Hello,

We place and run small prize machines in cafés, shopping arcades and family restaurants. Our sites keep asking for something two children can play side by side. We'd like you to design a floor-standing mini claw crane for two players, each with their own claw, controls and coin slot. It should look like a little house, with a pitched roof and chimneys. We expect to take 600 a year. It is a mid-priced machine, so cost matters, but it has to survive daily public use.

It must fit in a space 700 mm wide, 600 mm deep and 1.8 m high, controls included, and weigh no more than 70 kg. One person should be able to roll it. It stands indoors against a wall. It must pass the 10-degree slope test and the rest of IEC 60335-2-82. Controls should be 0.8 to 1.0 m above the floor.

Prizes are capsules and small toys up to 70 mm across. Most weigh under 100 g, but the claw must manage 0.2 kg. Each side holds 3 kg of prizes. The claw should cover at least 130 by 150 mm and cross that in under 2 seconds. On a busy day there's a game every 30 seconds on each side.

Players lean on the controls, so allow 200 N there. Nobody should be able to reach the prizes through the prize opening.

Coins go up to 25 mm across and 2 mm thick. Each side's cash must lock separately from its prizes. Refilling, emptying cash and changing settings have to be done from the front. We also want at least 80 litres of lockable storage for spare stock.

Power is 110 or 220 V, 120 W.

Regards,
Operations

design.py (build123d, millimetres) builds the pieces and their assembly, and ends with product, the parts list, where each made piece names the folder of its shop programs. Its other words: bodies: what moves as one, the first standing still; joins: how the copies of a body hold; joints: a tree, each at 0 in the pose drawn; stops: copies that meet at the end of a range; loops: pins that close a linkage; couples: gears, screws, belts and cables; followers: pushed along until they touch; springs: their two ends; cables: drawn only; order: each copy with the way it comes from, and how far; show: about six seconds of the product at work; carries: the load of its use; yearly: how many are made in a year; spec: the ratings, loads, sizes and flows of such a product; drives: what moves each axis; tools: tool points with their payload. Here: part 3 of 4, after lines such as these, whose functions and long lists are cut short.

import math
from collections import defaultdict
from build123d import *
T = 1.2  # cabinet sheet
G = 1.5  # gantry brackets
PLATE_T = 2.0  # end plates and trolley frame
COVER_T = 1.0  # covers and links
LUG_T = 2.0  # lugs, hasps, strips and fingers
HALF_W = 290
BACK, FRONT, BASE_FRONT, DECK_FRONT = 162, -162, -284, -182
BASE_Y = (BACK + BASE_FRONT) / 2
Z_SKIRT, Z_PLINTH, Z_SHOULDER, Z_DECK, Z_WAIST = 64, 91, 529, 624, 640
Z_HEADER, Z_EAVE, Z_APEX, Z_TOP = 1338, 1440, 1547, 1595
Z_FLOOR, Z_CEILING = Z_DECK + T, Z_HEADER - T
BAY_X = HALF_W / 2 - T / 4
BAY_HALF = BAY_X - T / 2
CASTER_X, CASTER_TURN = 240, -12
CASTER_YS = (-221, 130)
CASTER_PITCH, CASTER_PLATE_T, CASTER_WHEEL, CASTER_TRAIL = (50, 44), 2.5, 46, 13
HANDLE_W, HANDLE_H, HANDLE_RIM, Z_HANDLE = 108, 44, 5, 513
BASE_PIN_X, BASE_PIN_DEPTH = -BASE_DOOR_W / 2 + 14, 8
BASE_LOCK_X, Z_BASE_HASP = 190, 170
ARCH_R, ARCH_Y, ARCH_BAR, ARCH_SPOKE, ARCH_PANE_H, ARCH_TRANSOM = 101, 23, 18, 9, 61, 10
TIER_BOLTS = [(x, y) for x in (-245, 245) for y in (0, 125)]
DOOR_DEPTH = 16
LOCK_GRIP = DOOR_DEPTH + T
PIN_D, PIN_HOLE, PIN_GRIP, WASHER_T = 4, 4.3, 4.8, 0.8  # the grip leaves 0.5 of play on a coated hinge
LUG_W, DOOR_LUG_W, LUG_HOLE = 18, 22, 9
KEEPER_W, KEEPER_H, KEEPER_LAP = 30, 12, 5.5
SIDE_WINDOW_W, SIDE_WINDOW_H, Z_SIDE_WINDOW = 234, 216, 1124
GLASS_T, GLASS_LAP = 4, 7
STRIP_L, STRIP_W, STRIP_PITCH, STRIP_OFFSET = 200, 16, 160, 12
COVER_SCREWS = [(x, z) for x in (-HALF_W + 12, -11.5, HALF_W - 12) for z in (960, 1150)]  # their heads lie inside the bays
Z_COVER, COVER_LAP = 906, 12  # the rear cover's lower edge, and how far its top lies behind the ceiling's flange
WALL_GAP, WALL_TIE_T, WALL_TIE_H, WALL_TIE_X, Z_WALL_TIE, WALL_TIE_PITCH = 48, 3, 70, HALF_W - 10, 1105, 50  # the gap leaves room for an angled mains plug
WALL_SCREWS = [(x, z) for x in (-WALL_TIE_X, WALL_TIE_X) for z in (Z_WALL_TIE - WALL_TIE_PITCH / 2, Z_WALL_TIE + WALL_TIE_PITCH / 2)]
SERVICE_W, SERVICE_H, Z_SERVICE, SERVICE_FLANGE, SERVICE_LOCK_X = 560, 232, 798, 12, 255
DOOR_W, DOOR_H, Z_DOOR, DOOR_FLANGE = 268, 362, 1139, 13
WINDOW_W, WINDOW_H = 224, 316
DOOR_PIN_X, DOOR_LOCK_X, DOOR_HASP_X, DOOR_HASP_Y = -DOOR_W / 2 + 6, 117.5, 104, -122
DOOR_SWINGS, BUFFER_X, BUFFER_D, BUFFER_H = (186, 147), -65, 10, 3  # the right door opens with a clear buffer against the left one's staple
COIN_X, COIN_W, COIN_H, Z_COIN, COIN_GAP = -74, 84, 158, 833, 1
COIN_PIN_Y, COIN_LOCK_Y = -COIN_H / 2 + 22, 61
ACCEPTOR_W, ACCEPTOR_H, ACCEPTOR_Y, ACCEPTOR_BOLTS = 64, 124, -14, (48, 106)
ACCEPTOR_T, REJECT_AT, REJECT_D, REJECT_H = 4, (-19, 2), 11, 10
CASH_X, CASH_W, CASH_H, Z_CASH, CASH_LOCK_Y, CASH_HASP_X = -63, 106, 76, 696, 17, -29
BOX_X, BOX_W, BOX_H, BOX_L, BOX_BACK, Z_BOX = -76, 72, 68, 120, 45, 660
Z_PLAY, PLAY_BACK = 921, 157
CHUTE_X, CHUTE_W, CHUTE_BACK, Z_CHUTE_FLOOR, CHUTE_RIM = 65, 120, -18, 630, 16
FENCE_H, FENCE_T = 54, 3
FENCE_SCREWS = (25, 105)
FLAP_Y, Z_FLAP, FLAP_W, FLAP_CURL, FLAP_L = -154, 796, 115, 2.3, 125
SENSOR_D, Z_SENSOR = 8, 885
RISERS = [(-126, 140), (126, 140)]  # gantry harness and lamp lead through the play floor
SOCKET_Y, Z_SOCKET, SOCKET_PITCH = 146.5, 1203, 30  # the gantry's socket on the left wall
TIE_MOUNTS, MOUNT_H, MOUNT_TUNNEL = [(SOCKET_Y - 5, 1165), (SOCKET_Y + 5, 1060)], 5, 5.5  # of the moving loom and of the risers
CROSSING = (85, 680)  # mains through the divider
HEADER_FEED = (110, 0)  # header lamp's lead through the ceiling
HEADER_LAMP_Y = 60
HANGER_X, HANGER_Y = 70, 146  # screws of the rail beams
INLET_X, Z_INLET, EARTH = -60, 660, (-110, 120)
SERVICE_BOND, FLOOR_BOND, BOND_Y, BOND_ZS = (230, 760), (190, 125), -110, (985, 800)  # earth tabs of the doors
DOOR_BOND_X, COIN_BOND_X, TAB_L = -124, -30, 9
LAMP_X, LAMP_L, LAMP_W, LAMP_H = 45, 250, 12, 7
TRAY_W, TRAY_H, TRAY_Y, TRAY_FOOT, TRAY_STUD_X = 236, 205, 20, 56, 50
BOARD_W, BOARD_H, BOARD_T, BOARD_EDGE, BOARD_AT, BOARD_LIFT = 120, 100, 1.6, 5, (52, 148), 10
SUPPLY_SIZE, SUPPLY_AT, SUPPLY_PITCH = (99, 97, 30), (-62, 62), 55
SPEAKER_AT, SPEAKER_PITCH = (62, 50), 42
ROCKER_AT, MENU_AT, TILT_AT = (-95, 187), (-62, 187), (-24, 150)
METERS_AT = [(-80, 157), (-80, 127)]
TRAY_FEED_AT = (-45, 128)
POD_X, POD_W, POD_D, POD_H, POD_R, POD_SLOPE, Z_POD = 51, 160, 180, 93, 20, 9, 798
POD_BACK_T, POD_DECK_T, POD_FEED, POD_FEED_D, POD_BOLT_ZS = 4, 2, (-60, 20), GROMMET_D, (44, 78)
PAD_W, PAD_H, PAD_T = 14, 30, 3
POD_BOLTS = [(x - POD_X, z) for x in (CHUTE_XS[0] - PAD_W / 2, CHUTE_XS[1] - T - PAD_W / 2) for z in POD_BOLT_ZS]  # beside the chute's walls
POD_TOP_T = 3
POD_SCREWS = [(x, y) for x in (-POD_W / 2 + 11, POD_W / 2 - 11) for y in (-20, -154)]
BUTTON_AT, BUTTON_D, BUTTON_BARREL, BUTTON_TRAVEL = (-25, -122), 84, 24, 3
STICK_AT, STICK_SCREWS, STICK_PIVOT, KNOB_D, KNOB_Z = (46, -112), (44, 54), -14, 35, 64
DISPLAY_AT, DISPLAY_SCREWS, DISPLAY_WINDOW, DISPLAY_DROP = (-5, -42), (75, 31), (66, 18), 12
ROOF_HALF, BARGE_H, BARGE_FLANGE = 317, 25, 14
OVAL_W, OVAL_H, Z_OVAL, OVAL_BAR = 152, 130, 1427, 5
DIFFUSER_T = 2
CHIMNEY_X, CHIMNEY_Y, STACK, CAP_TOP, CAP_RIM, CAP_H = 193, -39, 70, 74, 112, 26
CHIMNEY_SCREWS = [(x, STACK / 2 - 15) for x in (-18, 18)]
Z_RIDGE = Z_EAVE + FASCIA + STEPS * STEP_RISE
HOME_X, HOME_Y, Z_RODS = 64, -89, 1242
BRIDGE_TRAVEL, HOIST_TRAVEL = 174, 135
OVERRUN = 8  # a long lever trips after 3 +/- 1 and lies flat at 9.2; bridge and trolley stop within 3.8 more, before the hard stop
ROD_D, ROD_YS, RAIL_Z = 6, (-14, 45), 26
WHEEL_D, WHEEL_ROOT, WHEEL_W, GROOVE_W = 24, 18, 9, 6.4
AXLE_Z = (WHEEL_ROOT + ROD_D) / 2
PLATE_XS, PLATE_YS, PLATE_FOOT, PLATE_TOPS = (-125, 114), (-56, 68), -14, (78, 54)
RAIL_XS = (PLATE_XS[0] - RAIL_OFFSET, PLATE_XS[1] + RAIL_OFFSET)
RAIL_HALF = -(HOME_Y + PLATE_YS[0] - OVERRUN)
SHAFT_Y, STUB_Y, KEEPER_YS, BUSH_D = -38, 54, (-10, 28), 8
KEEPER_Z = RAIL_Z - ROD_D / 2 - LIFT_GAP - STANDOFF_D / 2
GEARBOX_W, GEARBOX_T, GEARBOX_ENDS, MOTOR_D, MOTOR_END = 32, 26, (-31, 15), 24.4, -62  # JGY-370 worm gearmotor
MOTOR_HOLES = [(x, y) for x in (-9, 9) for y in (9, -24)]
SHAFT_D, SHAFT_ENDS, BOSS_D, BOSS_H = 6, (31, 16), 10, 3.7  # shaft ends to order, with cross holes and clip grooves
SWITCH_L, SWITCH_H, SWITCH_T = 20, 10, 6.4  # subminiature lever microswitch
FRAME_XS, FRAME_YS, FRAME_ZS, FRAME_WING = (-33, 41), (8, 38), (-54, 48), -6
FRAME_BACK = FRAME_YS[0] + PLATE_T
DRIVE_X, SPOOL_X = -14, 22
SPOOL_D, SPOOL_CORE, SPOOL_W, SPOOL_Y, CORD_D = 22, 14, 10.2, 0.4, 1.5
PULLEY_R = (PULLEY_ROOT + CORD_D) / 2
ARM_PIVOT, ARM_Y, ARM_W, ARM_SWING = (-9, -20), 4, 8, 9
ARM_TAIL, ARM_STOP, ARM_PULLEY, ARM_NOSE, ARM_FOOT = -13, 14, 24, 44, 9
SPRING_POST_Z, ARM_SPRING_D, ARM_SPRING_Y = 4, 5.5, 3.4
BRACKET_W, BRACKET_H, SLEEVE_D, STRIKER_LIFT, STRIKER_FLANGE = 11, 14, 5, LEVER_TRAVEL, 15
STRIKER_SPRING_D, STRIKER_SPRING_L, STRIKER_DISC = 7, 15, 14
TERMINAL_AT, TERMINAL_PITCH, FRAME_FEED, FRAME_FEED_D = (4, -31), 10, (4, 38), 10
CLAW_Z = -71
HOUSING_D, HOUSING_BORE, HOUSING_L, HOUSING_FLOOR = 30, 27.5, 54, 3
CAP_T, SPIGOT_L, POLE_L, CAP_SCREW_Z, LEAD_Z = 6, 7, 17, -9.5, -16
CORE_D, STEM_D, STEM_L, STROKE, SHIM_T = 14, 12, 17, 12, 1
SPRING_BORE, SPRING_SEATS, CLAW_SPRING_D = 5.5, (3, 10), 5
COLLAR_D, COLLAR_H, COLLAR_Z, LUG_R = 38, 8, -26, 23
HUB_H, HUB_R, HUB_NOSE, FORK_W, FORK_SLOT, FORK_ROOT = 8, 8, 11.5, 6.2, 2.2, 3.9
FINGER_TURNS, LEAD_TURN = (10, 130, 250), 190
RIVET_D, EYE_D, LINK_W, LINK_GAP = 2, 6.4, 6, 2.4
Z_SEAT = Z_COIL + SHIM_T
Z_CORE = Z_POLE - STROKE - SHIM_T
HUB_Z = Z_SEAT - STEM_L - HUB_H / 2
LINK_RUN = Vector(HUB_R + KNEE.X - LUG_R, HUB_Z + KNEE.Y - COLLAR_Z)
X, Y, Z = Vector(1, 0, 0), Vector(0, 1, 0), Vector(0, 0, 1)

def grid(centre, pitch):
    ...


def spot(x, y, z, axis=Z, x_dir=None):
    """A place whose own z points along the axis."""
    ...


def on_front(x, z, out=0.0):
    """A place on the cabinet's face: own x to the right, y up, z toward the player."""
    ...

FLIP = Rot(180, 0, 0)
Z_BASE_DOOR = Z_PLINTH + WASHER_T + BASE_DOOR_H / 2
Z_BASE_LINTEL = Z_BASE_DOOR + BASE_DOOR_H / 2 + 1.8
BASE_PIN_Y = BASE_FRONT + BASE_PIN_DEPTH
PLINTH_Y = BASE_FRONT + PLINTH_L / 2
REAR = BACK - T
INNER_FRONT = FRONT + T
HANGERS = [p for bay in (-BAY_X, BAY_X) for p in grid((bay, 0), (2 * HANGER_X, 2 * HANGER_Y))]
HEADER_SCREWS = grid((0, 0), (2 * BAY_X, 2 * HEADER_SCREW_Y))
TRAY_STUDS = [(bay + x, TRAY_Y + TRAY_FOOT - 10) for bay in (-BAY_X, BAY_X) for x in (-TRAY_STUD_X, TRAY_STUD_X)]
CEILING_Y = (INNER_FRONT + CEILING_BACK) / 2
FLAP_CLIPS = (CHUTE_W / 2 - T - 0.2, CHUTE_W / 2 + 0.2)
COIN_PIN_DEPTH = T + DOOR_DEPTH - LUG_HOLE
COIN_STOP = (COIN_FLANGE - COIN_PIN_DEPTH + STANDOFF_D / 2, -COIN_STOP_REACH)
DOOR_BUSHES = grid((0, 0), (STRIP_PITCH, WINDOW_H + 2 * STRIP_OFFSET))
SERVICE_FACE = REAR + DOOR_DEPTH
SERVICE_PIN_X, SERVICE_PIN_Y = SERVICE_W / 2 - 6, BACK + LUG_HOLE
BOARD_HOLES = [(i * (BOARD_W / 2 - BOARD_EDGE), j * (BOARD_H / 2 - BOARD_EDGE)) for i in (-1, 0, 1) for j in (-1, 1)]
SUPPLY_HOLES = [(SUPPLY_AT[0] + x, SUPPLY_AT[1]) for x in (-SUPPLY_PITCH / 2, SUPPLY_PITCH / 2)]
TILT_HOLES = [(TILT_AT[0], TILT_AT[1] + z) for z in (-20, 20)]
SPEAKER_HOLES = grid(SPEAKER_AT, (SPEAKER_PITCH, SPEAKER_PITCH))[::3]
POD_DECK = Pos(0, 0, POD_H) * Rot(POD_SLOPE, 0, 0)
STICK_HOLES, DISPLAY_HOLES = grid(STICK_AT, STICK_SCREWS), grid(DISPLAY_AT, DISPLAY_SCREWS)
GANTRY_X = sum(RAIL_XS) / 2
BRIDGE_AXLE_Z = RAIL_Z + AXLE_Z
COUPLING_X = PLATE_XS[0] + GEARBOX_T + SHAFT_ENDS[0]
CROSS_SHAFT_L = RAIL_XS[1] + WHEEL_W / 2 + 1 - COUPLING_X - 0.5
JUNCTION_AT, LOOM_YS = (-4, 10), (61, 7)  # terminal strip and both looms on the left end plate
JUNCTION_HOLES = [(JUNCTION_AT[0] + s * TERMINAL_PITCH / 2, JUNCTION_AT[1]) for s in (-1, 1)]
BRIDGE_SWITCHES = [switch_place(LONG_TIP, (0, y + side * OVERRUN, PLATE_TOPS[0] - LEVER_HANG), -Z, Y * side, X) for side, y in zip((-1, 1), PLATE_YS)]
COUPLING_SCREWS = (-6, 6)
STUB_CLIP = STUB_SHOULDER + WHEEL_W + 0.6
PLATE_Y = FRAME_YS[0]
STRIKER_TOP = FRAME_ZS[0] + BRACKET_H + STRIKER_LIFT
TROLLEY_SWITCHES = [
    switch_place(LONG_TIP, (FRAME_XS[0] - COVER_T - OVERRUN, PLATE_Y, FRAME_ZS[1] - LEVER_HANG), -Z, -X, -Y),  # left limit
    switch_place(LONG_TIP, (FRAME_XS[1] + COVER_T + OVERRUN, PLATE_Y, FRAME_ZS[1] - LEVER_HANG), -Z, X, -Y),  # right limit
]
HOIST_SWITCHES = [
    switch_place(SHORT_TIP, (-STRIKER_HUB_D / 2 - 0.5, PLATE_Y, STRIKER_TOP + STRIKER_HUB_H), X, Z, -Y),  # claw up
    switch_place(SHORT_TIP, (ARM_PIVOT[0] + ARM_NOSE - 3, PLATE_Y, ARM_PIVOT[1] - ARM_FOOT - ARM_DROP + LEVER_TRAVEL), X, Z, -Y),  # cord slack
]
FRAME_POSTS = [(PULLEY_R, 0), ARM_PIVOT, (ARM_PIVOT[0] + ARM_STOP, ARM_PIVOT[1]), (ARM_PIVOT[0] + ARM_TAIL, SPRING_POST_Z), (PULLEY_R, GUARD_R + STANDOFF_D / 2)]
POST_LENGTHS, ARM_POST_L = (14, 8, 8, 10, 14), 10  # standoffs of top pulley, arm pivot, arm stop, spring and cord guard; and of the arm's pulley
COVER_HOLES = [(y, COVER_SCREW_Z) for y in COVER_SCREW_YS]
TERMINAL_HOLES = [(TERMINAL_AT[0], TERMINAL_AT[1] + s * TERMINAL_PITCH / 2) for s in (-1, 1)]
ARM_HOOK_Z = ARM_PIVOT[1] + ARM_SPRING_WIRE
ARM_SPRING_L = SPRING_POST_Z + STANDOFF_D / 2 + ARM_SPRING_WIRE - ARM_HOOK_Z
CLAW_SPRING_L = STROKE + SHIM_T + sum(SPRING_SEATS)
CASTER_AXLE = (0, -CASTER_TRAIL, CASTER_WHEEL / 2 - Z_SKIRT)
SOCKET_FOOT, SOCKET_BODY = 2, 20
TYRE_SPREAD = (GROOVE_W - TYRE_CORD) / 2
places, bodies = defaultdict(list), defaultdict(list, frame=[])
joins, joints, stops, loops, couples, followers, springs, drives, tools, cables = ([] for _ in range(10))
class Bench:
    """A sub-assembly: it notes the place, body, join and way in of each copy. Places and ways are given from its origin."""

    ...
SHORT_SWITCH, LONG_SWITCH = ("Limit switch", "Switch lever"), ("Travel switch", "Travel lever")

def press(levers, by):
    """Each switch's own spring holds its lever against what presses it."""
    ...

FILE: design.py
def build_base():
    bench = Bench("base")
    plinth = bench.put("Plinth", Pos(0, PLINTH_Y, Z_PLINTH))
    bench.put("Caster bar", *[Pos(x, PLINTH_Y, Z_SKIRT) for x in (-CASTER_X, CASTER_X)], way=-Z, travel=40, to=plinth)
    shell = bench.put("Base shell", travel=40, to=plinth)
    frame = Bench("base front")
    front = frame.put("Base front")
    staple = frame.put("Base staple", spot(BASE_LOCK_X, BASE_FRONT + LOCK_GRIP, Z_BASE_HASP, -Y), way=Y, travel=40, to=front)
    bench.take(frame, -Y, 460)
    joins.extend([front, other, "weld"] for other in (plinth, shell))
    for k, (x, y) in enumerate([(x, y) for x in (-CASTER_X, CASTER_X) for y in CASTER_YS], 1):
        place = Pos(x, y, Z_SKIRT)
        axle = place * Rot(0, 0, CASTER_TURN) * spot(*CASTER_AXLE, X)
        bench.put("Caster plate", place, way=-Z, travel=30)
        bench.put("Caster fork", place * Rot(0, 0, CASTER_TURN), body=f"caster {k}", along=True)
        bench.put("Caster wheel", axle, body=f"caster wheel {k}", along=True)
        bench.put("Screw M6x10", *[spot(*p, Z_SKIRT - CASTER_PLATE_T, -Z) for p in grid((x, y), CASTER_PITCH)])
        bench.joint(f"caster {k}", "hinge", "frame", place.position, Z)
        bench.joint(f"caster wheel {k}", "hinge", f"caster {k}", axle.position, Plane(axle).z_dir)
    door = Bench("base door", spot(0, BASE_FRONT, Z_BASE_DOOR, -Y), "base door")
    skin = door.put("Base door")
    door.put("Door window", Pos(0, ARCH_Y, -T - DIFFUSER_T), way=-Z, to=skin, join="glue")
    fit_cam = door.lock("base lock", BASE_LOCK_X, 0, 0, "Base lock", 7)
    bench.put("Nylon washer", Pos(BASE_PIN_X, BASE_PIN_Y, Z_PLINTH), way=-Y)
    bench.take(door, -Y, 40)
    for z in (Z_BASE_LINTEL + T, Z_PLINTH + WASHER_T + T):
        bench.pin(Pos(BASE_PIN_X, BASE_PIN_Y, z), Y, path=[[0, 0, 8], [0, 220, 0], [0, 0, 560]])
    fit_cam(bench, [0, 220, 0], [-40, 0, 0], [0, 0, 380])
    bench.joint("base door", "hinge", "frame", Vector(BASE_PIN_X, BASE_PIN_Y, Z_BASE_DOOR), -Z, range=[0, 126], after={"base lock": 90}, holds_by="hand")
    stops.append({"joint": "base door", "at": 0, "between": [skin, staple]})
    return bench, shell


PANE_STRIPS = [Rot(0, 0, turn) * Pos(0, size / 2 + STRIP_OFFSET) for turn, size in ((90, SIDE_WINDOW_W), (180, SIDE_WINDOW_H), (270, SIDE_WINDOW_W))]
PANE_BUSHES = [strip * Pos(s * STRIP_PITCH / 2, 0) for strip in PANE_STRIPS for s in (-1, 1)]
SOCKET_SCREWS = [(SOCKET_Y, Z_SOCKET + s * SOCKET_PITCH / 2) for s in (-1, 1)]


def service_lug(side):
    return spot(SERVICE_PIN_X, SERVICE_PIN_Y, Z_SERVICE + side * (SERVICE_H / 2 + WASHER_T), Z * side, X * -side)


def weld_cabinet():
    bench = Bench("cabinet")
    front = bench.put("Cabinet front")
    sides = [bench.put(piece, way=way, to=front) for piece, way in (("Left side", -X), ("Right side", X))]
    panes = [spot(x, 0, Z_SIDE_WINDOW, way, Y * way.X) for x, way in ((T - HALF_W, X), (HALF_W - T, -X), (-T / 2, -X))]
    for wall, pane in zip(sides, panes):
        bench.put("Weld bush", *[pane * place for place in PANE_BUSHES], travel=8, to=wall)
    top = Bench("ceiling")
    ceiling = top.put("Ceiling", Pos(0, CEILING_Y, Z_HEADER))
    top.clinch(4, ceiling, *[Pos(x, y, Z_HEADER) for x, y in HANGERS])
    bench.take(top, Z, 40)
    joins.extend([ceiling, other, "weld"] for other in (front, *sides))
    divider = bench.put("Divider", way=Y, path=[[0, 0, -22], [0, 330, 0]], to=[front, ceiling])
    bench.put("Weld bush", *[panes[2] * place for place in PANE_BUSHES], travel=8, to=divider)
    for x, wall in zip((-BAY_X, BAY_X), (sides[0], divider)):
        bench.put("Weld bush", *[spot(x - BAY_HALF, y, z, X) for y, z in SOCKET_SCREWS + TIE_MOUNTS], travel=8, to=wall)
    bays = []
    for x, wall, left_wall, jamb in zip((-BAY_X, BAY_X), sides, (sides[0], divider), (front, sides[1])):
        panel = bench.put("Front panel", on_front(x, 0), path=[[0, 20, 0], [0, 0, -360]], to=[front, wall])
        parts = {"jamb": jamb, "coin stops": [], "floor": bench.put("Play floor", Pos(x, 0, Z_PLAY), way=-Z, travel=310, to=[wall, divider])}
        bench.put("Pod pad", *[spot(x + POD_X + px, INNER_FRONT, Z_POD + z, Y) for px, z in POD_BOLTS if z == POD_BOLT_ZS[1]], to=panel)
        chute = Bench(f"chute {len(bays) + 1}", Pos(x, 0, 0))
        parts["chute"] = chute.put("Chute")
        chute.clinch(3, parts["chute"], *[spot(s, CHUTE_BACK - T, Z_PLAY + CHUTE_RIM / 2, -Y) for s in FENCE_SCREWS])
        walls = parts["chute walls"] = [parts["chute"], chute.put("Chute side", way=X, to=parts["chute"])]
        parts["chute floor"] = chute.put("Chute floor", Pos(CHUTE_X, 0, Z_CHUTE_FLOOR), way=-Z, travel=180, to=walls)
        bench.take(chute, -Z, 320)
        joins.extend([sheet, other, "weld"] for sheet in walls for other in (panel, parts["floor"]))
        for side in (-1, 1):
            z = Z_DOOR + side * (DOOR_H / 2 + WASHER_T)
            bench.put("Door lug", spot(x + DOOR_PIN_X, FRONT - LUG_HOLE, z, Z * side, X * side), way=-Y, to=front if side > 0 else panel)
            hinge = Bench(f"coin hinge {len(places['Coin lug']) + 1}", spot(x + COIN_X + side * (COIN_W / 2 + COIN_GAP + LUG_T / 2), FRONT + COIN_PIN_DEPTH, Z_COIN + COIN_PIN_Y, X, Z))
            lug = hinge.put("Coin lug", Pos(0, 0, -LUG_T / 2), to=panel)
            parts["coin stops"].append(hinge.put("Standoff M3x8", spot(*COIN_STOP, side * LUG_T / 2, Z * -side), way=Z * side, to=lug, join="press"))
            bench.take(hinge, Y)
        parts["keepers"] = bench.put("Lock keeper", *[on_front(x + COIN_X, top - KEEPER_LAP, -T) for top in (Z_COIN + COIN_H / 2, Z_CASH + CASH_H / 2 + 1.5)], way=Y, to=panel)
        parts["door staple"] = bench.put("Door staple", on_front(x + DOOR_HASP_X, Z_DOOR + DOOR_HASP_Y, -T), path=[[0, 3, 0], [-40, 0, 0], [0, -40, 0]], to=jamb)
        parts["staple"] = bench.put("Drawer staple", on_front(x + CASH_HASP_X, Z_CASH, -T), way=Y, travel=30, to=panel)
        parts["guide"] = bench.put("Drawer guide", Pos(x + BOX_X, 0, 0), way=Y, travel=320, to=panel)
        bench.tab(left_wall, *[spot(x - BAY_HALF, BOND_Y, z, X) for z in BOND_ZS], path=[[30, 0, 0], [0, 330, 0]])
        bays.append(parts)
    tray = Bench("cabinet floor")
    floor = tray.put("Cabinet floor", Pos(0, 0, Z_DECK))
    tray.put("Stud M4x10", *[Pos(x, y, Z_DECK) for x, y in (*TRAY_STUDS, EARTH)], way=-Z, to=floor, join="press")
    tray.put("Stud M6x10", *[spot(x, y, Z_FLOOR, -Z) for x, y in TIER_BOLTS], way=Z, to=floor, join="press")  # they locate the cabinet on the base
    tray.tab(floor, Pos(*FLOOR_BOND, Z_FLOOR))
    tray.put("Door lug", service_lug(-1), way=Y, to=floor)
    bench.take(tray, -Z, 80)
    joins.extend([floor, other, "weld"] for other in (*sides, divider, *[b["guide"] for b in bays]))
    for pane, sheet in zip(panes, (*sides, divider)):
        bench.put("Side pane", pane, travel=30, to=sheet, join="glue")  # bedded on glazing tape, whose thickness is left out
        bench.put("Pane strip", *[pane * strip * Pos(0, 0, GLASS_T) for strip in PANE_STRIPS])
        bench.put("Screw M3x5", *[pane * place * Pos(0, 0, GLASS_T + LUG_T) for place in PANE_BUSHES])
    return bench, {"sides": sides, "ceiling": ceiling, "divider": divider, "floor": floor}, bays


def build_roof():
    bench = Bench("header")
    halves = []
    for turn in (Rot(0, 0, 0), Rot(0, 0, 180)):
        halves.append(bench.put("Header half", turn, way=Z, travel=200, to=halves[:]))
        bench.clinch(4, halves[-1], *[turn * Pos(x, y, Z_HEADER + T) for x, y in HEADER_SCREWS if y < 0])
    slopes = [bench.put("Roof front", travel=100, to=halves)]
    slopes.append(bench.put("Roof back", travel=100, to=halves + slopes))
    for turn, way in ((Rot(0, 0, 0), -X), (Rot(0, 0, 180), X)):
        bench.put("Barge board", turn * Pos(-ROOF_HALF, 0, Z_APEX), way=way, to=slopes)
    for half, side in zip(halves, (1, -1)):
        bench.put("Gable window", spot(side * (T - HALF_W), 0, Z_OVAL, X * side), to=half, join="glue")
    for k, x in enumerate((-CHIMNEY_X, CHIMNEY_X), 1):
        chimney = Bench(f"chimney {k}", Pos(x, CHIMNEY_Y, Z_RIDGE))
        back = chimney.put("Chimney back")
        chimney.clinch(4, back, *[Pos(*p, T) for p in CHIMNEY_SCREWS])
        stack = chimney.put("Chimney stack", way=-Y, travel=80, to=back)
        chimney.put("Chimney cap", Pos(0, 0, Z_TOP - Z_RIDGE), travel=40, to=stack)
        bench.take(chimney, Z, 40)
        bench.put("Screw M4x8", *[spot(x + dx, CHIMNEY_Y + dy, Z_RIDGE - T, -Z) for dx, dy in CHIMNEY_SCREWS])
    return bench


# The screws of claw, trolley and bridge are set with medium threadlocker, and the rivets of the fingers over a shim, so that they turn


def build_claw(side, origin):
    name = f"{side} claw"
    bench = Bench(name, origin, name)
    grip = f"{side} grip"
    housing = bench.put("Claw housing")
    collar = bench.put("Collar", Pos(0, 0, COLLAR_Z) * Rot(0, 0, FINGER_TURNS[0]), way=-Z, travel=45)
    radial = lambda turn, r, z: Rot(0, 0, turn) * spot(r, 0, z, X)
    bench.put("Set screw", *[radial(turn + 60, HOUSING_D / 2 + 4, COLLAR_Z) for turn in FINGER_TURNS], travel=8)
    bush = bench.put("Plunger bush", travel=60, to=housing, join="press")
    plunger = bench.put("Plunger", body=grip, travel=75)
    shim = bench.put("Pole washer", Pos(0, 0, Z_CORE), body=grip, travel=40, to=plunger, join="glue")
    seat = Vector(0, 0, Z_CORE - SPRING_SEATS[1])
    spring = bench.put("Claw spring", Pos(seat), travel=50)
    coil = bench.put("Claw coil", travel=60)
    bench.put("Lead bush", radial(LEAD_TURN, HOUSING_D / 2, LEAD_Z), travel=8, to=housing, join="press")
    cap = bench.put("Claw cap", travel=30)
    bench.put("Screw M3x5", *[radial(turn, HOUSING_D / 2, CAP_SCREW_Z) for turn in FINGER_TURNS], travel=8)
    hand = Bench(f"{side} fingers", origin, grip)
    hub = hand.put("Hub", Pos(0, 0, HUB_Z) * Rot(0, 0, FINGER_TURNS[0]))
    planes = [Rot(0, 0, turn) * Rot(90, 0, 0) for turn in FINGER_TURNS]
    for k, plane in enumerate(planes, 1):
        pivot = plane * Pos(HUB_R, HUB_Z)
        hand.put("Finger", pivot, way=Plane(plane).x_dir, body=f"{side} finger {k}")
        hand.put("Hub rivet", pivot * Pos(0, 0, FORK_W / 2), travel=10)
        hand.joint(f"{side} finger {k}", "hinge", grip, pivot.position, Plane(plane).z_dir, range=[-45, 0])
    bench.take(hand, -Z, 30)
    bench.put("Screw M3x14", spot(0, 0, HUB_Z - HUB_H / 2, -Z), body=grip)
    for k, plane in enumerate(planes, 1):
        link, top, normal = f"{side} link {k}", plane * Pos(LUG_R, COLLAR_Z), Plane(plane).z_dir
        slant = Rot(0, 0, math.degrees(math.atan2(LINK_RUN.Y, LINK_RUN.X)))
        bench.put("Link", top * Pos(0, 0, LINK_GAP / 2) * slant, top * Pos(0, 0, -LINK_GAP / 2) * slant * FLIP, body=link, travel=8)
        bench.put("Link rivet", *[top * Pos(p + Z * (LINK_GAP / 2 + COVER_T)) for p in (Vector(), LINK_RUN)], body=link, travel=8)
        bench.joint(link, "hinge", name, top.position, normal, range=[-10, 10])
        loops.append({"between": [link, f"{side} finger {k}"], "at": bench.point((top * Pos(LINK_RUN)).position), "axis": bench.way(normal)})
    bench.joint(grip, "slide", name, Vector(0, 0, Z_SEAT), Z, range=[0, STROKE])
    stops.extend([{"joint": grip, "at": 0, "between": [plunger, bush]}, {"joint": grip, "at": STROKE, "between": [shim, cap]}])
    springs.append({"copy": spring, "from": [grip, bench.point(seat)], "to": [name, bench.point(seat + Z * CLAW_SPRING_L)]})
    # At 24 V the coil pulls 9 to 10 N over the whole stroke, and 8 N when warm; a ball of 70 and 0.2 kg needs 7.2 N at a friction of 0.3, smaller ones less.
    # A winning grip stays at 24 V as far as the chute, 4 s in a game of 30; the operator's weak grip of 11 V gives 3 N, and holds some 50 g
    drives.append({"joint": grip, "by": [coil, plunger], "rated": 8, "peak": 10, "speed": 60})
    tools.append({"on": hub, "at": bench.point(0, 0, HUB_Z - 35), "payload_kg": 0.2})
    return bench, cap


def mount_motor(bench, place, body, way, shaft="Motor shaft"):
    motor = bench.put("Gearmotor", place, way=way, travel=40)
    return [motor, bench.put(shaft, place, body=body, along=True)]


def mount_wheel(bench, place, body, way, shaft):
    """A drive wheel: its pin lies between the tyres. Each is stretched on with 3 N and grips with 10, against 1.3 N of drive."""
    wheel = bench.put("Drive wheel", place, way=way, body=body)
    bench.put("Wheel pin", place * spot(0, 0, 0, X), body=body, to=[wheel, shaft], join="press")
    return [bench.put("Tyre", place * Pos(0, 0, s * TYRE_SPREAD), body=body, in_place="opened", to=wheel, join="press") for s in (-1, 1)][0]

def build_trolley(side, origin):
    name = f"{side} trolley"
    bench = Bench(name, origin, name)
    axle, spool, arm, striker = (f"{side} {n}" for n in ("trolley axle", "spool", "slack arm", "striker"))
    forward = lambda x, y, z: spot(x, y, z, -Y)
    frame = bench.put("Trolley frame")
    posts = [bench.put(piece, forward(x, FRAME_BACK, z), way=Y, to=frame, join="press") for piece, (x, z) in zip([f"Standoff M3x{n}" for n in POST_LENGTHS], FRAME_POSTS)]
    for fx, way in zip(FRAME_XS, (X, -X)):
        bench.clinch(3, frame, *[spot(fx + way.X * PLATE_T, y, z, way) for y, z in COVER_HOLES])
    bracket = bench.put("Striker bracket", Pos(0, 0, FRAME_ZS[0]), way=-Y, to=frame)
    bench.put("Trolley grommet", spot(FRAME_FEED[0], PLATE_Y, FRAME_FEED[1], Y), travel=8)
    bench.put("Terminal strip", spot(TERMINAL_AT[0], FRAME_BACK, TERMINAL_AT[1], Y) * Rot(0, 0, 180))
    bench.put("Sems screw", *[spot(x, FRAME_BACK + SWITCH_T, z, Y) for x, z in TERMINAL_HOLES])
    motors = []
    for x, body, shaft in ((DRIVE_X, axle, "Motor shaft"), (SPOOL_X, spool, "Hoist shaft")):
        motors.append(mount_motor(bench, forward(x, FRAME_BACK, AXLE_Z), body, Y, shaft))
        bench.put("Screw M3x6", *[forward(x + dx, PLATE_Y, AXLE_Z + dz) for dx, dz in MOTOR_HOLES])
        bench.joint(body, "hinge", name, Vector(x, FRAME_BACK + GEARBOX_T / 2, AXLE_Z), Y)
    seat = Vector(0, 0, FRAME_ZS[0] - STRIKER_SPRING_L)
    spring = bench.put("Striker spring", Pos(seat), way=-Z)
    sleeve = bench.put("Striker", way=-Z, body=striker, travel=45)
    flange = bench.put("Striker flange", Pos(0, 0, STRIKER_TOP), body=striker, path=[[0, 0, 4], [0, -20, 0]], to=sleeve, join="press")
    springs.append({"copy": spring, "from": [striker, bench.point(seat)], "to": [name, bench.point(0, 0, FRAME_ZS[0])]})
    bench.joint(striker, "slide", name, Vector(0, 0, FRAME_ZS[0]), Z, range=[-STRIKER_LIFT, 0])
    stops.append({"joint": striker, "at": -STRIKER_LIFT, "between": [flange, bracket]})
    levers = bench.switches(LONG_SWITCH, [f"{name} {n} switch" for n in ("left", "right")], TROLLEY_SWITCHES)
    levers += bench.switches(SHORT_SWITCH, [f"{name} {n} switch" for n in ("top", "slack")], HOIST_SWITCHES)
    px, pz = ARM_PIVOT
    lever = Bench(arm, origin, arm)
    plate = lever.put("Slack arm", forward(px, ARM_Y + G, pz))
    lever.put("Arm bush", forward(px, ARM_Y + G, pz), way=Y, to=plate, join="press")
    lever.put(f"Standoff M3x{ARM_POST_L}", forward(px + ARM_PULLEY, ARM_Y + G, pz), way=Y, to=plate, join="press")
    bench.take(lever, -Y)
    bench.put("Screw M3x5", forward(px, FRAME_BACK - POST_LENGTHS[1], pz))
    bench.joint(arm, "hinge", name, Vector(px, ARM_Y, pz), Y, range=[0, ARM_SWING], holds_by="load")
    stops.extend({"joint": arm, "at": end, "between": [plate, posts[2]]} for end in (0, ARM_SWING))
    hook = Vector(px + ARM_TAIL, ARM_SPRING_Y, ARM_HOOK_Z)
    spring = bench.put("Arm spring", Pos(hook), way=-Y)
    bench.put("Screw M3x5", forward(hook.X, FRAME_BACK - POST_LENGTHS[3], SPRING_POST_Z))
    springs.append({"copy": spring, "from": [arm, bench.point(hook)], "to": [name, bench.point(hook + Z * ARM_SPRING_L)]})
    bench.put("Pulley spacer", forward(PULLEY_R, PLATE_Y, 0))
    for body, on, x, z, end in ((f"{side} top pulley", name, PULLEY_R, 0, FRAME_BACK - POST_LENGTHS[0]), (f"{side} slack pulley", arm, px + ARM_PULLEY, pz, ARM_Y + G - ARM_POST_L)):
        bench.put("Cord pulley", spot(x, 0, z, Y), way=-Y, body=body)
        bench.put("Screw M3x5", forward(x, end, z), body=on)
        bench.joint(body, "hinge", on, Vector(x, 0, z), Y)
    drum = spot(SPOOL_X, SPOOL_Y, AXLE_Z, Y, Z)
    reel = bench.put("Spool", drum, way=-Y, travel=30, body=spool)
    bench.put("Spool pin", drum * spot(0, 0, 0, X), body=spool, to=[reel, motors[1][1]], join="press")
    wheels = []
    for y, way, end in zip(ROD_YS, (-Y, Y), ("front", "rear")):
        tyre = mount_wheel(bench, spot(DRIVE_X, y, AXLE_Z, Y, Z), axle, way, motors[0][1])
        body = f"{side} trolley {end} wheel"
        wheels.append((tyre, body, bench.put("Idle wheel", spot(SPOOL_X, y, AXLE_Z, Y), way=way, body=body)))
        bench.clip(4, spot(SPOOL_X, y + way.Y * (WHEEL_W / 2 + 0.3), AXLE_Z, way), Z, spool)
        bench.joint(body, "hinge", spool, Vector(SPOOL_X, y, AXLE_Z), Y)
    return bench, {"motors": motors, "wheels": wheels, "spool": reel, "striker": sleeve, "levers": levers, "pressers": [flange, plate]}


def build_gantry(side, x):
    origin = Pos(x, HOME_Y, Z_RODS)
    cord = origin * Pos(HOME_X, 0, 0)
    name, shaft, carriage = f"{side} bridge", f"{side} cross shaft", f"{side} trolley"
    bench = Bench(f"{side} gantry", origin, name)
    left, right = PLATE_XS
    ends, plates, idlers = [], [], []
    for end, px, way, rail in zip(("left", "right"), PLATE_XS, (-X, X), RAIL_XS):
        plate = Bench(f"{side} {end} end plate", origin, name)
        plates.append(plate.put(f"{end.title()} end plate", Pos(px, 0, 0)))
        plate.put("Standoff M3x12", *[spot(px, y, KEEPER_Z, way) for y in KEEPER_YS], way=-way, to=plates[-1], join="press")
        stub, wheel = spot(px + way.X * PLATE_T, STUB_Y, BRIDGE_AXLE_Z, way), f"{side} bridge {end} wheel"
        plate.put("Stub axle", stub)
        plate.put("Nyloc nut", spot(px, STUB_Y, BRIDGE_AXLE_Z, -way))
        idlers.append((wheel, plate.put("Idle wheel", spot(rail, STUB_Y, BRIDGE_AXLE_Z, way), body=wheel)))
        plate.clip(4, stub * Pos(0, 0, STUB_CLIP), Z)
        plate.joint(wheel, "hinge", name, Vector(rail, STUB_Y, BRIDGE_AXLE_Z), -X)
        ends.append(plate)
    axle = lambda at, way=X: spot(at, SHAFT_Y, BRIDGE_AXLE_Z, way)
    motor = mount_motor(ends[0], axle(left + GEARBOX_T), shaft, X)
    ends[0].put("Screw M3x6", *[spot(left - PLATE_T, SHAFT_Y + y, BRIDGE_AXLE_Z + z, -X) for y, z in MOTOR_HOLES])
    ends[0].put("Motor cover", Pos(left + GEARBOX_T, SHAFT_Y, BRIDGE_AXLE_Z), way=X, travel=30)
    ends[0].put("Screw M3x6", *[spot(left + GEARBOX_T + COVER_T, SHAFT_Y + y, BRIDGE_AXLE_Z + z, X) for y, z in MOTOR_HOLES if z < 0])
    ends[0].put("Terminal strip", spot(left - PLATE_T, *JUNCTION_AT, -X) * Rot(0, 0, 90))
    ends[0].put("Sems screw", *[spot(left - PLATE_T - SWITCH_T, *p, -X) for p in JUNCTION_HOLES])
    levers = ends[0].switches(LONG_SWITCH, [f"{name} {n} switch" for n in ("front", "rear")], BRIDGE_SWITCHES, Pos(left, 0, 0))
    ends[1].put("Shaft bush", axle(right + PLATE_T), to=plates[1], join="press")
    bench.take(ends[0])
    rods = bench.put("Bridge rod", *[spot((left + right) / 2, y, 0, X) for y in ROD_YS])
    bench.take(ends[1], X)
    bench.put("Nyloc nut", *[spot(px + way.X * PLATE_T, y, 0, way) for px, way in zip(PLATE_XS, (-X, X)) for y in ROD_YS])
    bench.put("Coupling", axle(COUPLING_X), body=shaft)
    cross = bench.put("Cross shaft", axle(COUPLING_X + 0.5), body=shaft, travel=CROSS_SHAFT_L + 10)
    bench.put("Set screw", *[axle(COUPLING_X + s) * spot(SHAFT_D / 2 + 4, 0, 0, X) for s in COUPLING_SCREWS], body=shaft, travel=10)
    tyres = [mount_wheel(bench, spot(rail, SHAFT_Y, BRIDGE_AXLE_Z, X, Z), shaft, way, on) for rail, way, on in zip(RAIL_XS, (-X, X), (motor[1], cross))]
    bench.joint(shaft, "hinge", name, Vector(left + GEARBOX_T / 2, SHAFT_Y, BRIDGE_AXLE_Z), -X)

    trolley, parts = build_trolley(side, cord)
    bench.take(trolley, Z, 130)
    covers = [bench.put(piece, Pos(HOME_X, 0, 0), way=-Z, travel=60, body=carriage) for piece in ("Trolley cover", "Trolley back")]
    bench.put("Screw M3x5", *[spot(HOME_X + fx + way.X * COVER_T, y, z, way) for fx, way in zip(FRAME_XS, (-X, X)) for y, z in COVER_HOLES], body=carriage, travel=8)
    claw, cap = build_claw(side, cord * Pos(0, 0, CLAW_Z))
    bench.take(claw, -Z)
    rails = bench.put("Rail", *[spot(rail, -HOME_Y, RAIL_Z, Y) for rail in RAIL_XS], body="frame", travel=140)
    beams = []
    for way, turn in ((-Y, 0), (Y, 180)):
        y = -HOME_Y + way.Y * RAIL_HALF
        beams.append(bench.put("Rail beam", Pos(GANTRY_X, y, 0) * Rot(0, 0, turn), way=way, body="frame"))
        bench.put("Screw M3x8", *[spot(rail, y + way.Y * G, RAIL_Z, way) for rail in RAIL_XS], body="frame")

    hoist, far = f"{side} claw", left - HOME_X - FRAME_XS[0] + COVER_T
    bench.joint(name, "slide", "frame", Vector(RAIL_XS[0], 0, RAIL_Z), Y, range=[-OVERRUN, BRIDGE_TRAVEL])
    bench.joint(carriage, "slide", name, Vector(HOME_X, ROD_YS[0], 0), X, range=[far, OVERRUN])
    bench.joint(hoist, "cord", carriage, Vector(HOME_X, 0, FRAME_ZS[0]), -Z, range=[0, HOIST_TRAVEL])
    stops.extend({"joint": name, "at": end, "between": [plates[0], beam]} for end, beam in zip((-OVERRUN, BRIDGE_TRAVEL), beams))
    stops.extend({"joint": carriage, "at": end, "between": [covers[0], plate]} for end, plate in zip((far, OVERRUN), plates))
    roll = lambda wheel, slide, copies: couples.append({"follows": wheel, "drive": slide, "between": copies, "friction": True, "crossed": True})
    roll(shaft, name, [tyres[0], rails[0]])
    roll(f"{side} trolley axle", carriage, [parts["wheels"][0][0], rods[0]])
    for (body, wheel), rail, (_, small_body, small), rod in zip(idlers, rails, parts["wheels"], rods):
        roll(body, name, [wheel, rail])
        roll(small_body, carriage, [small, rod])
    couples.append({"follows": hoist, "drive": f"{side} spool", "ratio": round(math.radians(SPOOL_CORE + CORD_D) / 2, 4), "drum": parts["spool"]})
    followers.append({"joint": f"{side} striker", "between": [parts["striker"], cap], "toward": -1})
    press(levers + parts["levers"], beams + plates + parts["pressers"])
    # Gear motors: 150 rpm, 0.1 N m at 0.25 A, and 0.18 N m at the hoist's current limit. The tyres slip first: at 5 N under the bridge and 3 N under the trolley
    drives.append({"joint": name, "by": motor, "rated": 5, "peak": 5, "speed": 140})
    drives.append({"joint": carriage, "by": parts["motors"][0], "rated": 3, "peak": 3, "speed": 140})
    drives.append({"joint": f"{side} spool", "by": parts["motors"][1], "rated": 0.1, "peak": 0.18, "speed": 900, "brake": True})  # no brake: the worm locks itself
    return bench


def fit_pod(machine, side, x):
    origin = Pos(x + POD_X, FRONT, Z_POD)
    pod = Bench(f"{side} pod", origin)
    wall = pod.put("Pod wall")
    back = pod.put("Pod back", spot(0, 0, 0, -Y), way=Y, to=wall)
    pod.put("Pod floor", way=-Z, to=[wall, back])
    for k, (px, py) in enumerate(POD_SCREWS, 1):
        corner = Bench(f"{side} pod tab {k}", origin * POD_DECK * Pos(px, py, -POD_DECK_T) * Rot(0, 0, 180 * (px < 0)))
        tab = corner.put("Pod tab", to=wall)
        corner.clinch(3, tab, spot(0, 0, -LUG_T, -Z))
        pod.take(corner, Z, 30)
    machine.take(pod, -Y)
    for screw, level, y in zip(("Screw M4x6", "Screw M4x10"), POD_BOLT_ZS, (T, T + PAD_T)):
        machine.put(screw, *[origin * spot(px, y, z, Y) for px, z in POD_BOLTS if z == level], travel=12)
    machine.put("Pod bush", origin * spot(POD_FEED[0], T, POD_FEED[1], -Y), way=Y, travel=12, to=back, join="press")
    deck = Bench(f"{side} controls", origin * POD_DECK)
    plate = deck.put("Pod deck")
    deck.put("Standoff M3x5", *[spot(*p, 0, -Z) for p in STICK_HOLES], way=Z, to=plate, join="press")
    deck.put("Standoff M3x12", *[spot(*p, 0, -Z) for p in DISPLAY_HOLES], way=Z, to=plate, join="press")
    deck.put("Display", Pos(*DISPLAY_AT, -DISPLAY_DROP), way=-Z)
    deck.put("Screw M3x6", *[spot(*p, -DISPLAY_DROP - 1.6, -Z) for p in DISPLAY_HOLES])
    top = deck.put("Pod top")
    stick, button = f"{side} joystick", f"{side} button"
    base = deck.put("Joystick base", Pos(*STICK_AT), way=-Z, travel=60)
    shaft = deck.put("Joystick shaft", Pos(*STICK_AT), body=stick, along=True)
    deck.put("Screw M3x6", *[spot(*p, -7, -Z) for p in STICK_HOLES])
    deck.put("Joystick bezel", Pos(*STICK_AT, POD_TOP_T), travel=50, to=top, join="glue")
    deck.put("Joystick knob", Pos(*STICK_AT), body=stick)
    deck.joint(stick, "ball", "frame", Vector(*STICK_AT, STICK_PIVOT), Z, range={"tilt": [-10, 10], "lean": [-10, 10], "turn": [-180, 180]}, holds_by=[base, shaft])
    body = deck.put("Button body", Pos(*BUTTON_AT, POD_TOP_T), travel=60)
    dome = deck.put("Button dome", Pos(*BUTTON_AT, POD_TOP_T), body=button, along=True)
    deck.put("Button nut", spot(*BUTTON_AT, -POD_DECK_T, -Z), travel=50)
    deck.joint(button, "slide", "frame", Vector(*BUTTON_AT, 0), -Z, range=[0, BUTTON_TRAVEL], holds_by=[body, dome])
    machine.take(deck, Plane(POD_DECK).z_dir, 60)
    machine.put("Screw M3x10", *[origin * POD_DECK * Pos(*p, POD_TOP_T) for p in POD_SCREWS])


def fit_chute(machine, side, x, parts):
    flap, axis = f"{side} flap", Vector(x + CHUTE_X, FLAP_Y, Z_FLAP)
    sheet = machine.put("Prize flap", Pos(axis), body=flap, path=[[0, 12, 0], [0, 0, 280]])
    machine.put("Flap rod", spot(*axis, -X), travel=CHUTE_W + 4)
    for reach, way in zip(FLAP_CLIPS, (X, -X)):
        machine.clip(3.2, spot(*(axis - X * reach), way), Y)
    for way, wall in zip((-X, X), parts["chute walls"]):
        machine.put("Prize sensor", spot(axis.X + way.X * (CHUTE_W / 2 - T), HOME_Y, Z_SENSOR, -way), path=[[-14 * way.X, 0, 0], [0, 0, 200], [0, 330, 0]], to=wall, join="snap")
    machine.joint(flap, "hinge", "frame", axis, X, range=[0, 90], holds_by="hand")
    stops.extend({"joint": flap, "at": end, "between": [sheet, parts["chute floor"]]} for end in (0, 90))
    machine.put("Fence", Pos(x, 0, Z_PLAY + 0.5), path=[[0, 0, 70], [-30, 0, 0], [0, 330, 0]])
    machine.put("Screw M3x8", *[spot(x + s, CHUTE_BACK + FENCE_T, Z_PLAY + CHUTE_RIM / 2, Y) for s in FENCE_SCREWS])
    machine.put("Grommet", *[Pos(x + rx, ry, Z_PLAY - T) for rx, ry in RISERS], travel=8)


def fit_tray(machine, side, x):
    bench = Bench(f"{side} tray", Pos(x, TRAY_Y, Z_FLOOR))
    front, rear = (lambda p, y=0: spot(p[0], y, p[1], -Y)), (lambda p, y=T: spot(p[0], y, p[1], Y))
    tray = bench.put("Tray")
    posts = [(BOARD_AT[0] + dx, BOARD_AT[1] + dz) for dx, dz in BOARD_HOLES]
    bench.put("Standoff M3x10", *[rear(p, 0) for p in posts], way=-Y, to=tray, join="press")
    bench.clinch(3, tray, *map(front, SPEAKER_HOLES))
    bench.put("Main board", rear(BOARD_AT, BOARD_LIFT) * Rot(0, 0, 180))
    bench.put("Screw M3x6", *[rear(p, BOARD_LIFT + BOARD_T) for p in posts])
    bench.put("Power supply", rear(SUPPLY_AT))
    bench.put("Screw M3x5", *map(front, SUPPLY_HOLES))
    bench.put("Speaker", rear(SPEAKER_AT))
    bench.put("Screw M3x8", *[rear(p, T + 4) for p in SPEAKER_HOLES])
    bench.put("Tilt switch", front(TILT_AT))
    bench.put("Screw M3x5", *map(rear, TILT_HOLES))
    bench.put("Meter", *map(front, METERS_AT), travel=45, to=tray, join="snap")
    bench.put("Rocker switch", front(ROCKER_AT), to=tray, join="snap")
    bench.put("Menu button", front(MENU_AT), to=tray, join="snap")
    bench.put("Grommet", rear(TRAY_FEED_AT, 0), travel=8)
    machine.take(bench, path=[[0, 0, 68], [0, 200, 0]])
    machine.put("Nut M4", *[Pos(sx, sy, Z_FLOOR + T) for sx, sy in TRAY_STUDS if sx * x > 0], travel=80)


def hang_doors(machine, side, x, parts, neighbour):
    """neighbour: the staple that this bay's door opens against, if there is one."""
    name = f"{side} door"
    door = Bench(name, on_front(x, Z_DOOR, DOOR_DEPTH), name)
    skin = door.put("Bay door")
    door.put("Weld bush", *[spot(*p, -T, -Z) for p in DOOR_BUSHES], travel=8, to=skin)
    door.tab(skin, spot(DOOR_BOND_X, BOND_ZS[0] - Z_DOOR, -T, -Z))
    fit_cam = door.lock(f"{side} door lock", DOOR_LOCK_X, 0, 0)
    pane = door.put("Door pane", Pos(0, 0, -T - GLASS_T), way=-Z, to=skin, join="glue")  # bedded on glazing tape, whose thickness is left out
    door.put("Pane strip", *[spot(0, s * (WINDOW_H / 2 + STRIP_OFFSET), -T - GLASS_T, -Z, X * -s) for s in (-1, 1)])
    door.put("Screw M3x5", *[spot(*p, -T - GLASS_T - LUG_T, -Z) for p in DOOR_BUSHES])
    buffer = neighbour and door.put("Door buffer", spot(BUFFER_X, DOOR_HASP_Y, -T, -Z), way=Z, to=pane, join="glue")
    axis = Vector(x + DOOR_PIN_X, FRONT - LUG_HOLE, Z_DOOR)
    machine.put("Nylon washer", Pos(axis - Z * (DOOR_H / 2 + WASHER_T)), way=-Y)
    machine.take(door, -Y, 40)
    machine.pin(Pos(axis + Z * (DOOR_H / 2 + WASHER_T + LUG_T)), X)
    machine.pin(Pos(axis - Z * (DOOR_H / 2 - T)), X, path=[[0, 0, 8], [6, 3, 0], [0, 0, 9], [0, 330, 0]])
    fit_cam(machine, [0, 14, 0], [0, 0, -110], [-40, 0, 0], [0, 330, 0])
    machine.joint(name, "hinge", "frame", axis, -Z, range=[0, DOOR_SWINGS[x > 0]], after={f"{side} door lock": 90}, holds_by="hand")
    stops.append({"joint": name, "at": 0, "between": [skin, parts["jamb"]]})
    if buffer:
        stops.append({"joint": name, "at": DOOR_SWINGS[1], "between": [buffer, neighbour]})

    name = f"{side} coin door"
    door = Bench(name, on_front(x + COIN_X, Z_COIN), name)
    skin = door.put("Coin door")
    door.tab(skin, spot(COIN_BOND_X, BOND_ZS[1] - Z_COIN, -T, -Z))
    door.put("Acceptor face", Pos(0, ACCEPTOR_Y), travel=70)  # face, body, lever and button come as one unit; their strokes are left out
    for piece in ("Acceptor body", "Acceptor lever", "Acceptor button"):
        door.put(piece, Pos(0, ACCEPTOR_Y), along=True)
    bolts = grid((0, ACCEPTOR_Y), ACCEPTOR_BOLTS)
    door.put("Carriage bolt", *[Pos(*p, ACCEPTOR_T) for p in bolts])
    door.put("Nut M4", *[spot(*p, -T, -Z) for p in bolts])
    fit_cam = door.lock(f"{side} coin lock", 0, COIN_LOCK_Y, 90)
    axis = Vector(x + COIN_X, FRONT + COIN_PIN_DEPTH, Z_COIN + COIN_PIN_Y)
    machine.take(door, -Y, 70)
    for way in (-X, X):
        machine.pin(spot(*(axis + way * (COIN_W / 2 - T)), -way), Y)
    fit_cam(machine, [0, 80, 0], [0, 0, -60], [0, 250, 0])
    machine.joint(name, "hinge", "frame", axis, X, range=[0, 90], after={f"{side} coin lock": 90}, holds_by="hand")
    stops.append({"joint": name, "at": 0, "between": [skin, parts["keepers"][0]]})
    stops.append({"joint": name, "at": 90, "between": [skin, parts["coin stops"][0]]})

    name = f"{side} cash drawer"
    drawer = Bench(name, on_front(x + CASH_X, Z_CASH), name)
    skin = drawer.put("Drawer front")
    drawer.put("Cash box", spot(BOX_X - CASH_X, Z_BOX - Z_CASH, -T - BOX_L / 2, Y), way=-Z, to=skin)
    fit_cam = drawer.lock(f"{side} cash lock", COIN_X - CASH_X, CASH_LOCK_Y, 90)
    machine.take(drawer, -Y, BOX_L + 10)
    fit_cam(machine, [0, 80, 0], [0, 0, 40], [0, 250, 0])
    drawer.joint(name, "slide", "frame", Vector(), Z, range=[0, BOX_L + 5], after={f"{side} cash lock": 90}, comes_out=True)
    stops.append({"joint": name, "at": 0, "between": [skin, parts["staple"]]})


def close_back(machine, floor):
    """No fastener can be undone from behind: the cover's screws are reached through the bay doors, and the service door has a lock."""
    back = Bench("rear cover")
    cover = back.put("Rear cover", spot(0, REAR, 0, Y, -X))
    back.clinch(4, cover, *[spot(x, BACK, z, Y) for x, z in COVER_SCREWS])
    back.put("Door lug", service_lug(1), way=Y, to=cover)
    back.put("Mirror", *[spot(x, REAR, Z_SIDE_WINDOW, -Y) for x in (-BAY_X, BAY_X)], to=cover, join="glue")
    machine.take(back, path=[[0, 0, -COVER_LAP - 1], [0, 30, 0]])
    machine.put("Wall tie", *[spot(side * WALL_TIE_X, BACK, Z_WALL_TIE, Y, X * side) for side in (-1, 1)])
    risers = [Vector(bay + x, y + 1.5) for bay in (-BAY_X, BAY_X) for x, y in RISERS]
    for x, z in COVER_SCREWS + WALL_SCREWS:
        riser = min(risers, key=lambda p: abs(p.X - x))
        machine.put("Screw M4x6", spot(x, REAR - T, z, -Y), path=[[0, riser.Y - REAR + T, 0], [riser.X - x, 0, 0], [0, 0, Z_SERVICE - z], [math.copysign(BAY_X, x) - riser.X, 0, 0], [0, 80, 0]])
    name = "service door"
    door = Bench(name, spot(0, SERVICE_FACE, Z_SERVICE, Y, -X), name)
    skin = door.put("Service door")
    door.tab(skin, spot(-SERVICE_BOND[0], SERVICE_BOND[1] - Z_SERVICE, -T, -Z))
    door.lock("service lock", SERVICE_LOCK_X, 0, 0)(door)
    axis = Vector(SERVICE_PIN_X, SERVICE_PIN_Y, Z_SERVICE)
    machine.put("Nylon washer", Pos(axis - Z * (SERVICE_H / 2 + WASHER_T)), way=Y)
    machine.take(door, path=[[12, 0, 0], [0, 40, 0]])
    machine.pin(Pos(axis + Z * (SERVICE_H / 2 + WASHER_T + LUG_T)), -X)
    machine.pin(Pos(axis - Z * (SERVICE_H / 2 - T)), -X, path=[[0, 0, 20], [-30, 0, 0]])
    machine.joint(name, "hinge", "frame", axis, -Z, range=[0, 190], after={"service lock": 90}, holds_by="hand")
    stops.append({"joint": name, "at": 0, "between": [skin, floor]})


def build_machine():
    machine, shell = build_base()
    cabinet, fixed, bays = weld_cabinet()
    machine.take(cabinet)
    for x, y in TIER_BOLTS:
        machine.put("Nut M6", spot(x, y, Z_DECK - T, -Z), path=[[0, 0, Z_HANDLE - Z_DECK], [0, BASE_Y - y, 0], [math.copysign(80, x), 0, 0]])
    machine.put("Handle", *[spot(side * HALF_W, BASE_Y, Z_HANDLE, X * side) for side in (-1, 1)], travel=30, to=shell, join="snap")
    machine.put("Waist light", Pos(0, 0, Z_DECK), way=-Y, travel=330, to=fixed["sides"], join="glue")
    machine.put("Mains inlet", spot(INLET_X, BACK, Z_INLET, Y), travel=35, to=fixed["floor"], join="snap")
    machine.put("Earth lug", Pos(*EARTH, Z_FLOOR))
    machine.put("Nyloc nut", Pos(*EARTH, Z_FLOOR + WASHER_T))
    machine.put("Grommet", spot(-T / 2, *CROSSING, X), Pos(HEADER_FEED[0] - BAY_X, HEADER_FEED[1], Z_CEILING), travel=8)
    machine.put("Lamp", Pos(0, HEADER_LAMP_Y, Z_HEADER) * Rot(0, 0, 90), to=fixed["ceiling"], join="glue")
    machine.take(build_roof())
    for x, y in HEADER_SCREWS:
        machine.put("Screw M4x6", spot(x, y, Z_CEILING, -Z), path=[[0, 0, -60], [0, math.copysign(80, y), 0]])
    for side, x, parts in zip(("left", "right"), (-BAY_X, BAY_X), bays):
        machine.put("Lamp", *[spot(x + dx, 0, Z_CEILING, -Z) for dx in (-LAMP_X, LAMP_X)], to=fixed["ceiling"], join="glue")
        fit_pod(machine, side, x)
        fit_chute(machine, side, x, parts)
        machine.take(build_gantry(side, x), path=[[0, 0, -19.5], [0, 330, 0]])
        for way in (-1, 1):
            machine.put("Screw M4x6", *[spot(x + dx, way * HANGER_Y, Z_CEILING - G, -Z) for dx in (-HANGER_X, HANGER_X)], path=[[0, 0, -60], [0, way * 60, 0]])
        on_wall = lambda y, z, lift=0: spot(x - BAY_HALF + GLASS_T + lift, y, z, X)
        machine.put("Harness socket", on_wall(SOCKET_Y, Z_SOCKET))
        machine.put("Tie mount", *[on_wall(*p) for p in TIE_MOUNTS])
        machine.put("Screw M3x5", *[on_wall(*p, SOCKET_FOOT) for p in SOCKET_SCREWS + TIE_MOUNTS])
        hang_doors(machine, side, x, parts, bays[0]["door staple"] if x > 0 else None)
        fit_tray(machine, side, x)
    close_back(machine, fixed["floor"])
    return machine.steps


def copies(piece, name):
    return [place * piece for place in places[name]]


order = build_machine()


# ---------------------------------------------------------------- wiring
#
# Mains: 110 or 220 V, 1 A, from the fused and switched C14 inlet to both supplies; earth goes to the stud in the cabinet floor and to each supply.
# Service door, bay doors and coin doors have earth leads of their own; base, header, rear cover, pods and trays are earthed by their screws, on masked faces.
# 24 V, 3.2 A a bay: from its supply through its rocker switch to J1 and a slow fuse of 3.15 A. This switch, or the main switch, cuts every drive; the machine has no stop button.
# 12 V, 0.4 A (U5): coin acceptor, meters and the lamps of button and joystick. 5 V, 0.15 A (U6): controller, display, speaker and prize barrier.
# Bridge and trolley motors (0.25 A): bridges U2 and U3, which limit starts and stalls to 0.43 A; hoist motor: U4, to 0.64 A; claw coil (0.75 A): Q1; all from J2, by the gantry harness.
# A cut-out wound into the coil opens at 110 C. The controller brakes a motor at its switch, and gives up after 10 s if the switch isn't reached.
# The drop ends at the slack switch or, over the chute, when the cord length set in the menu has been timed out; one and a half turns then stay on the spool.
# Six limit switches: J3, by the gantry harness. Joystick, button and display: J4, by the pod lead. Acceptor: J5. Prize barrier: J6.
# Speaker: J7 (Q2). Bay, header and waist lamps, 24 V: J8. Menu button, tilt switch and meters (Q3, Q4): J9. There are no brakes or encoders.
# All three motors at their limits (1.5 A), the coil (0.75), the lamps (0.46) and both low rails (0.32) draw 3.03 A; in play the hoist runs alone, and a bay draws 2.4 A at most.
# The leads end in keyed plugs at the board and are tied to the trays; those plugs and ties are left out

SOCKETS = {"J1": (42, -36), "J2": (36, 36), "J3": (8, 36), "J4": (-16, -36), "J5": (12, -36), "J6": (-42, -36), "J7": (-51, -8), "J8": (-42, 36), "J9": (-20, 36)}  # on the main board
SOCKET_H = 7
MOUNT_X = -BAY_HALF + GLASS_T + MOUNT_H


def run(bench, body, d, *points):
    """Points of a lead along straight runs, with a bend at each corner."""
    points = [Vector(*p) for p in points]
    ways = [(b - a).normalized() for a, b in zip(points, points[1:])]
    room = [(b - a).length / (1 if k in (0, len(ways) - 1) else 2.05) * 0.97 for k, (a, b) in enumerate(zip(points, points[1:]))]
    marks = [(points[0], ways[0])]
    for k, corner in enumerate(points[1:-1]):
        cut = min(4 * d * math.tan(math.radians(ways[k].get_angle(ways[k + 1])) / 2), room[k], room[k + 1])
        marks += [(corner - ways[k] * cut, ways[k]), (corner + ways[k + 1] * cut, ways[k + 1])]
    return [[body, bench.point(p), bench.way(w)] for p, w in [*marks, (points[-1], ways[-1])]]


def lead(d, finish, *runs):
    cables.append({"d": d, "finish": finish, "through": [mark for r in runs for mark in r]})


def twin(finish, *runs, d=1.3):
    """Two cores side by side: a coloured one and a black one."""
    marks = [mark for r in runs for mark in r]
    for colour, side in ((finish, 0.36 * d), ("black rubber", -0.36 * d)):
        shifts = [Vector(side, side, side) - Vector(way) * (side * sum(way)) for _, _, way in marks]
        lead(d, colour, [[body, [round(v, 3) for v in Vector(p) + shift], way] for (body, p, way), shift in zip(marks, shifts)])


def sleeved(d, *runs, bare=()):
    """A loom in its flexible metal sleeve; bare: where its cores run on beyond the sleeve."""
    lead(d - 1.5, "grey rubber", *runs, bare[1:])
    lead(d, "stainless steel", *runs)


def tie(on, at, through, side, reach):
    """A cable tie through a sheet or a mount, round the loom behind it."""
    near, far = at - through * 0.6, at + through * (reach + 0.6)
    lead(1, "black nylon", on(1, near, near + side, far + side, far - side, near - side, near - side * 0.1))
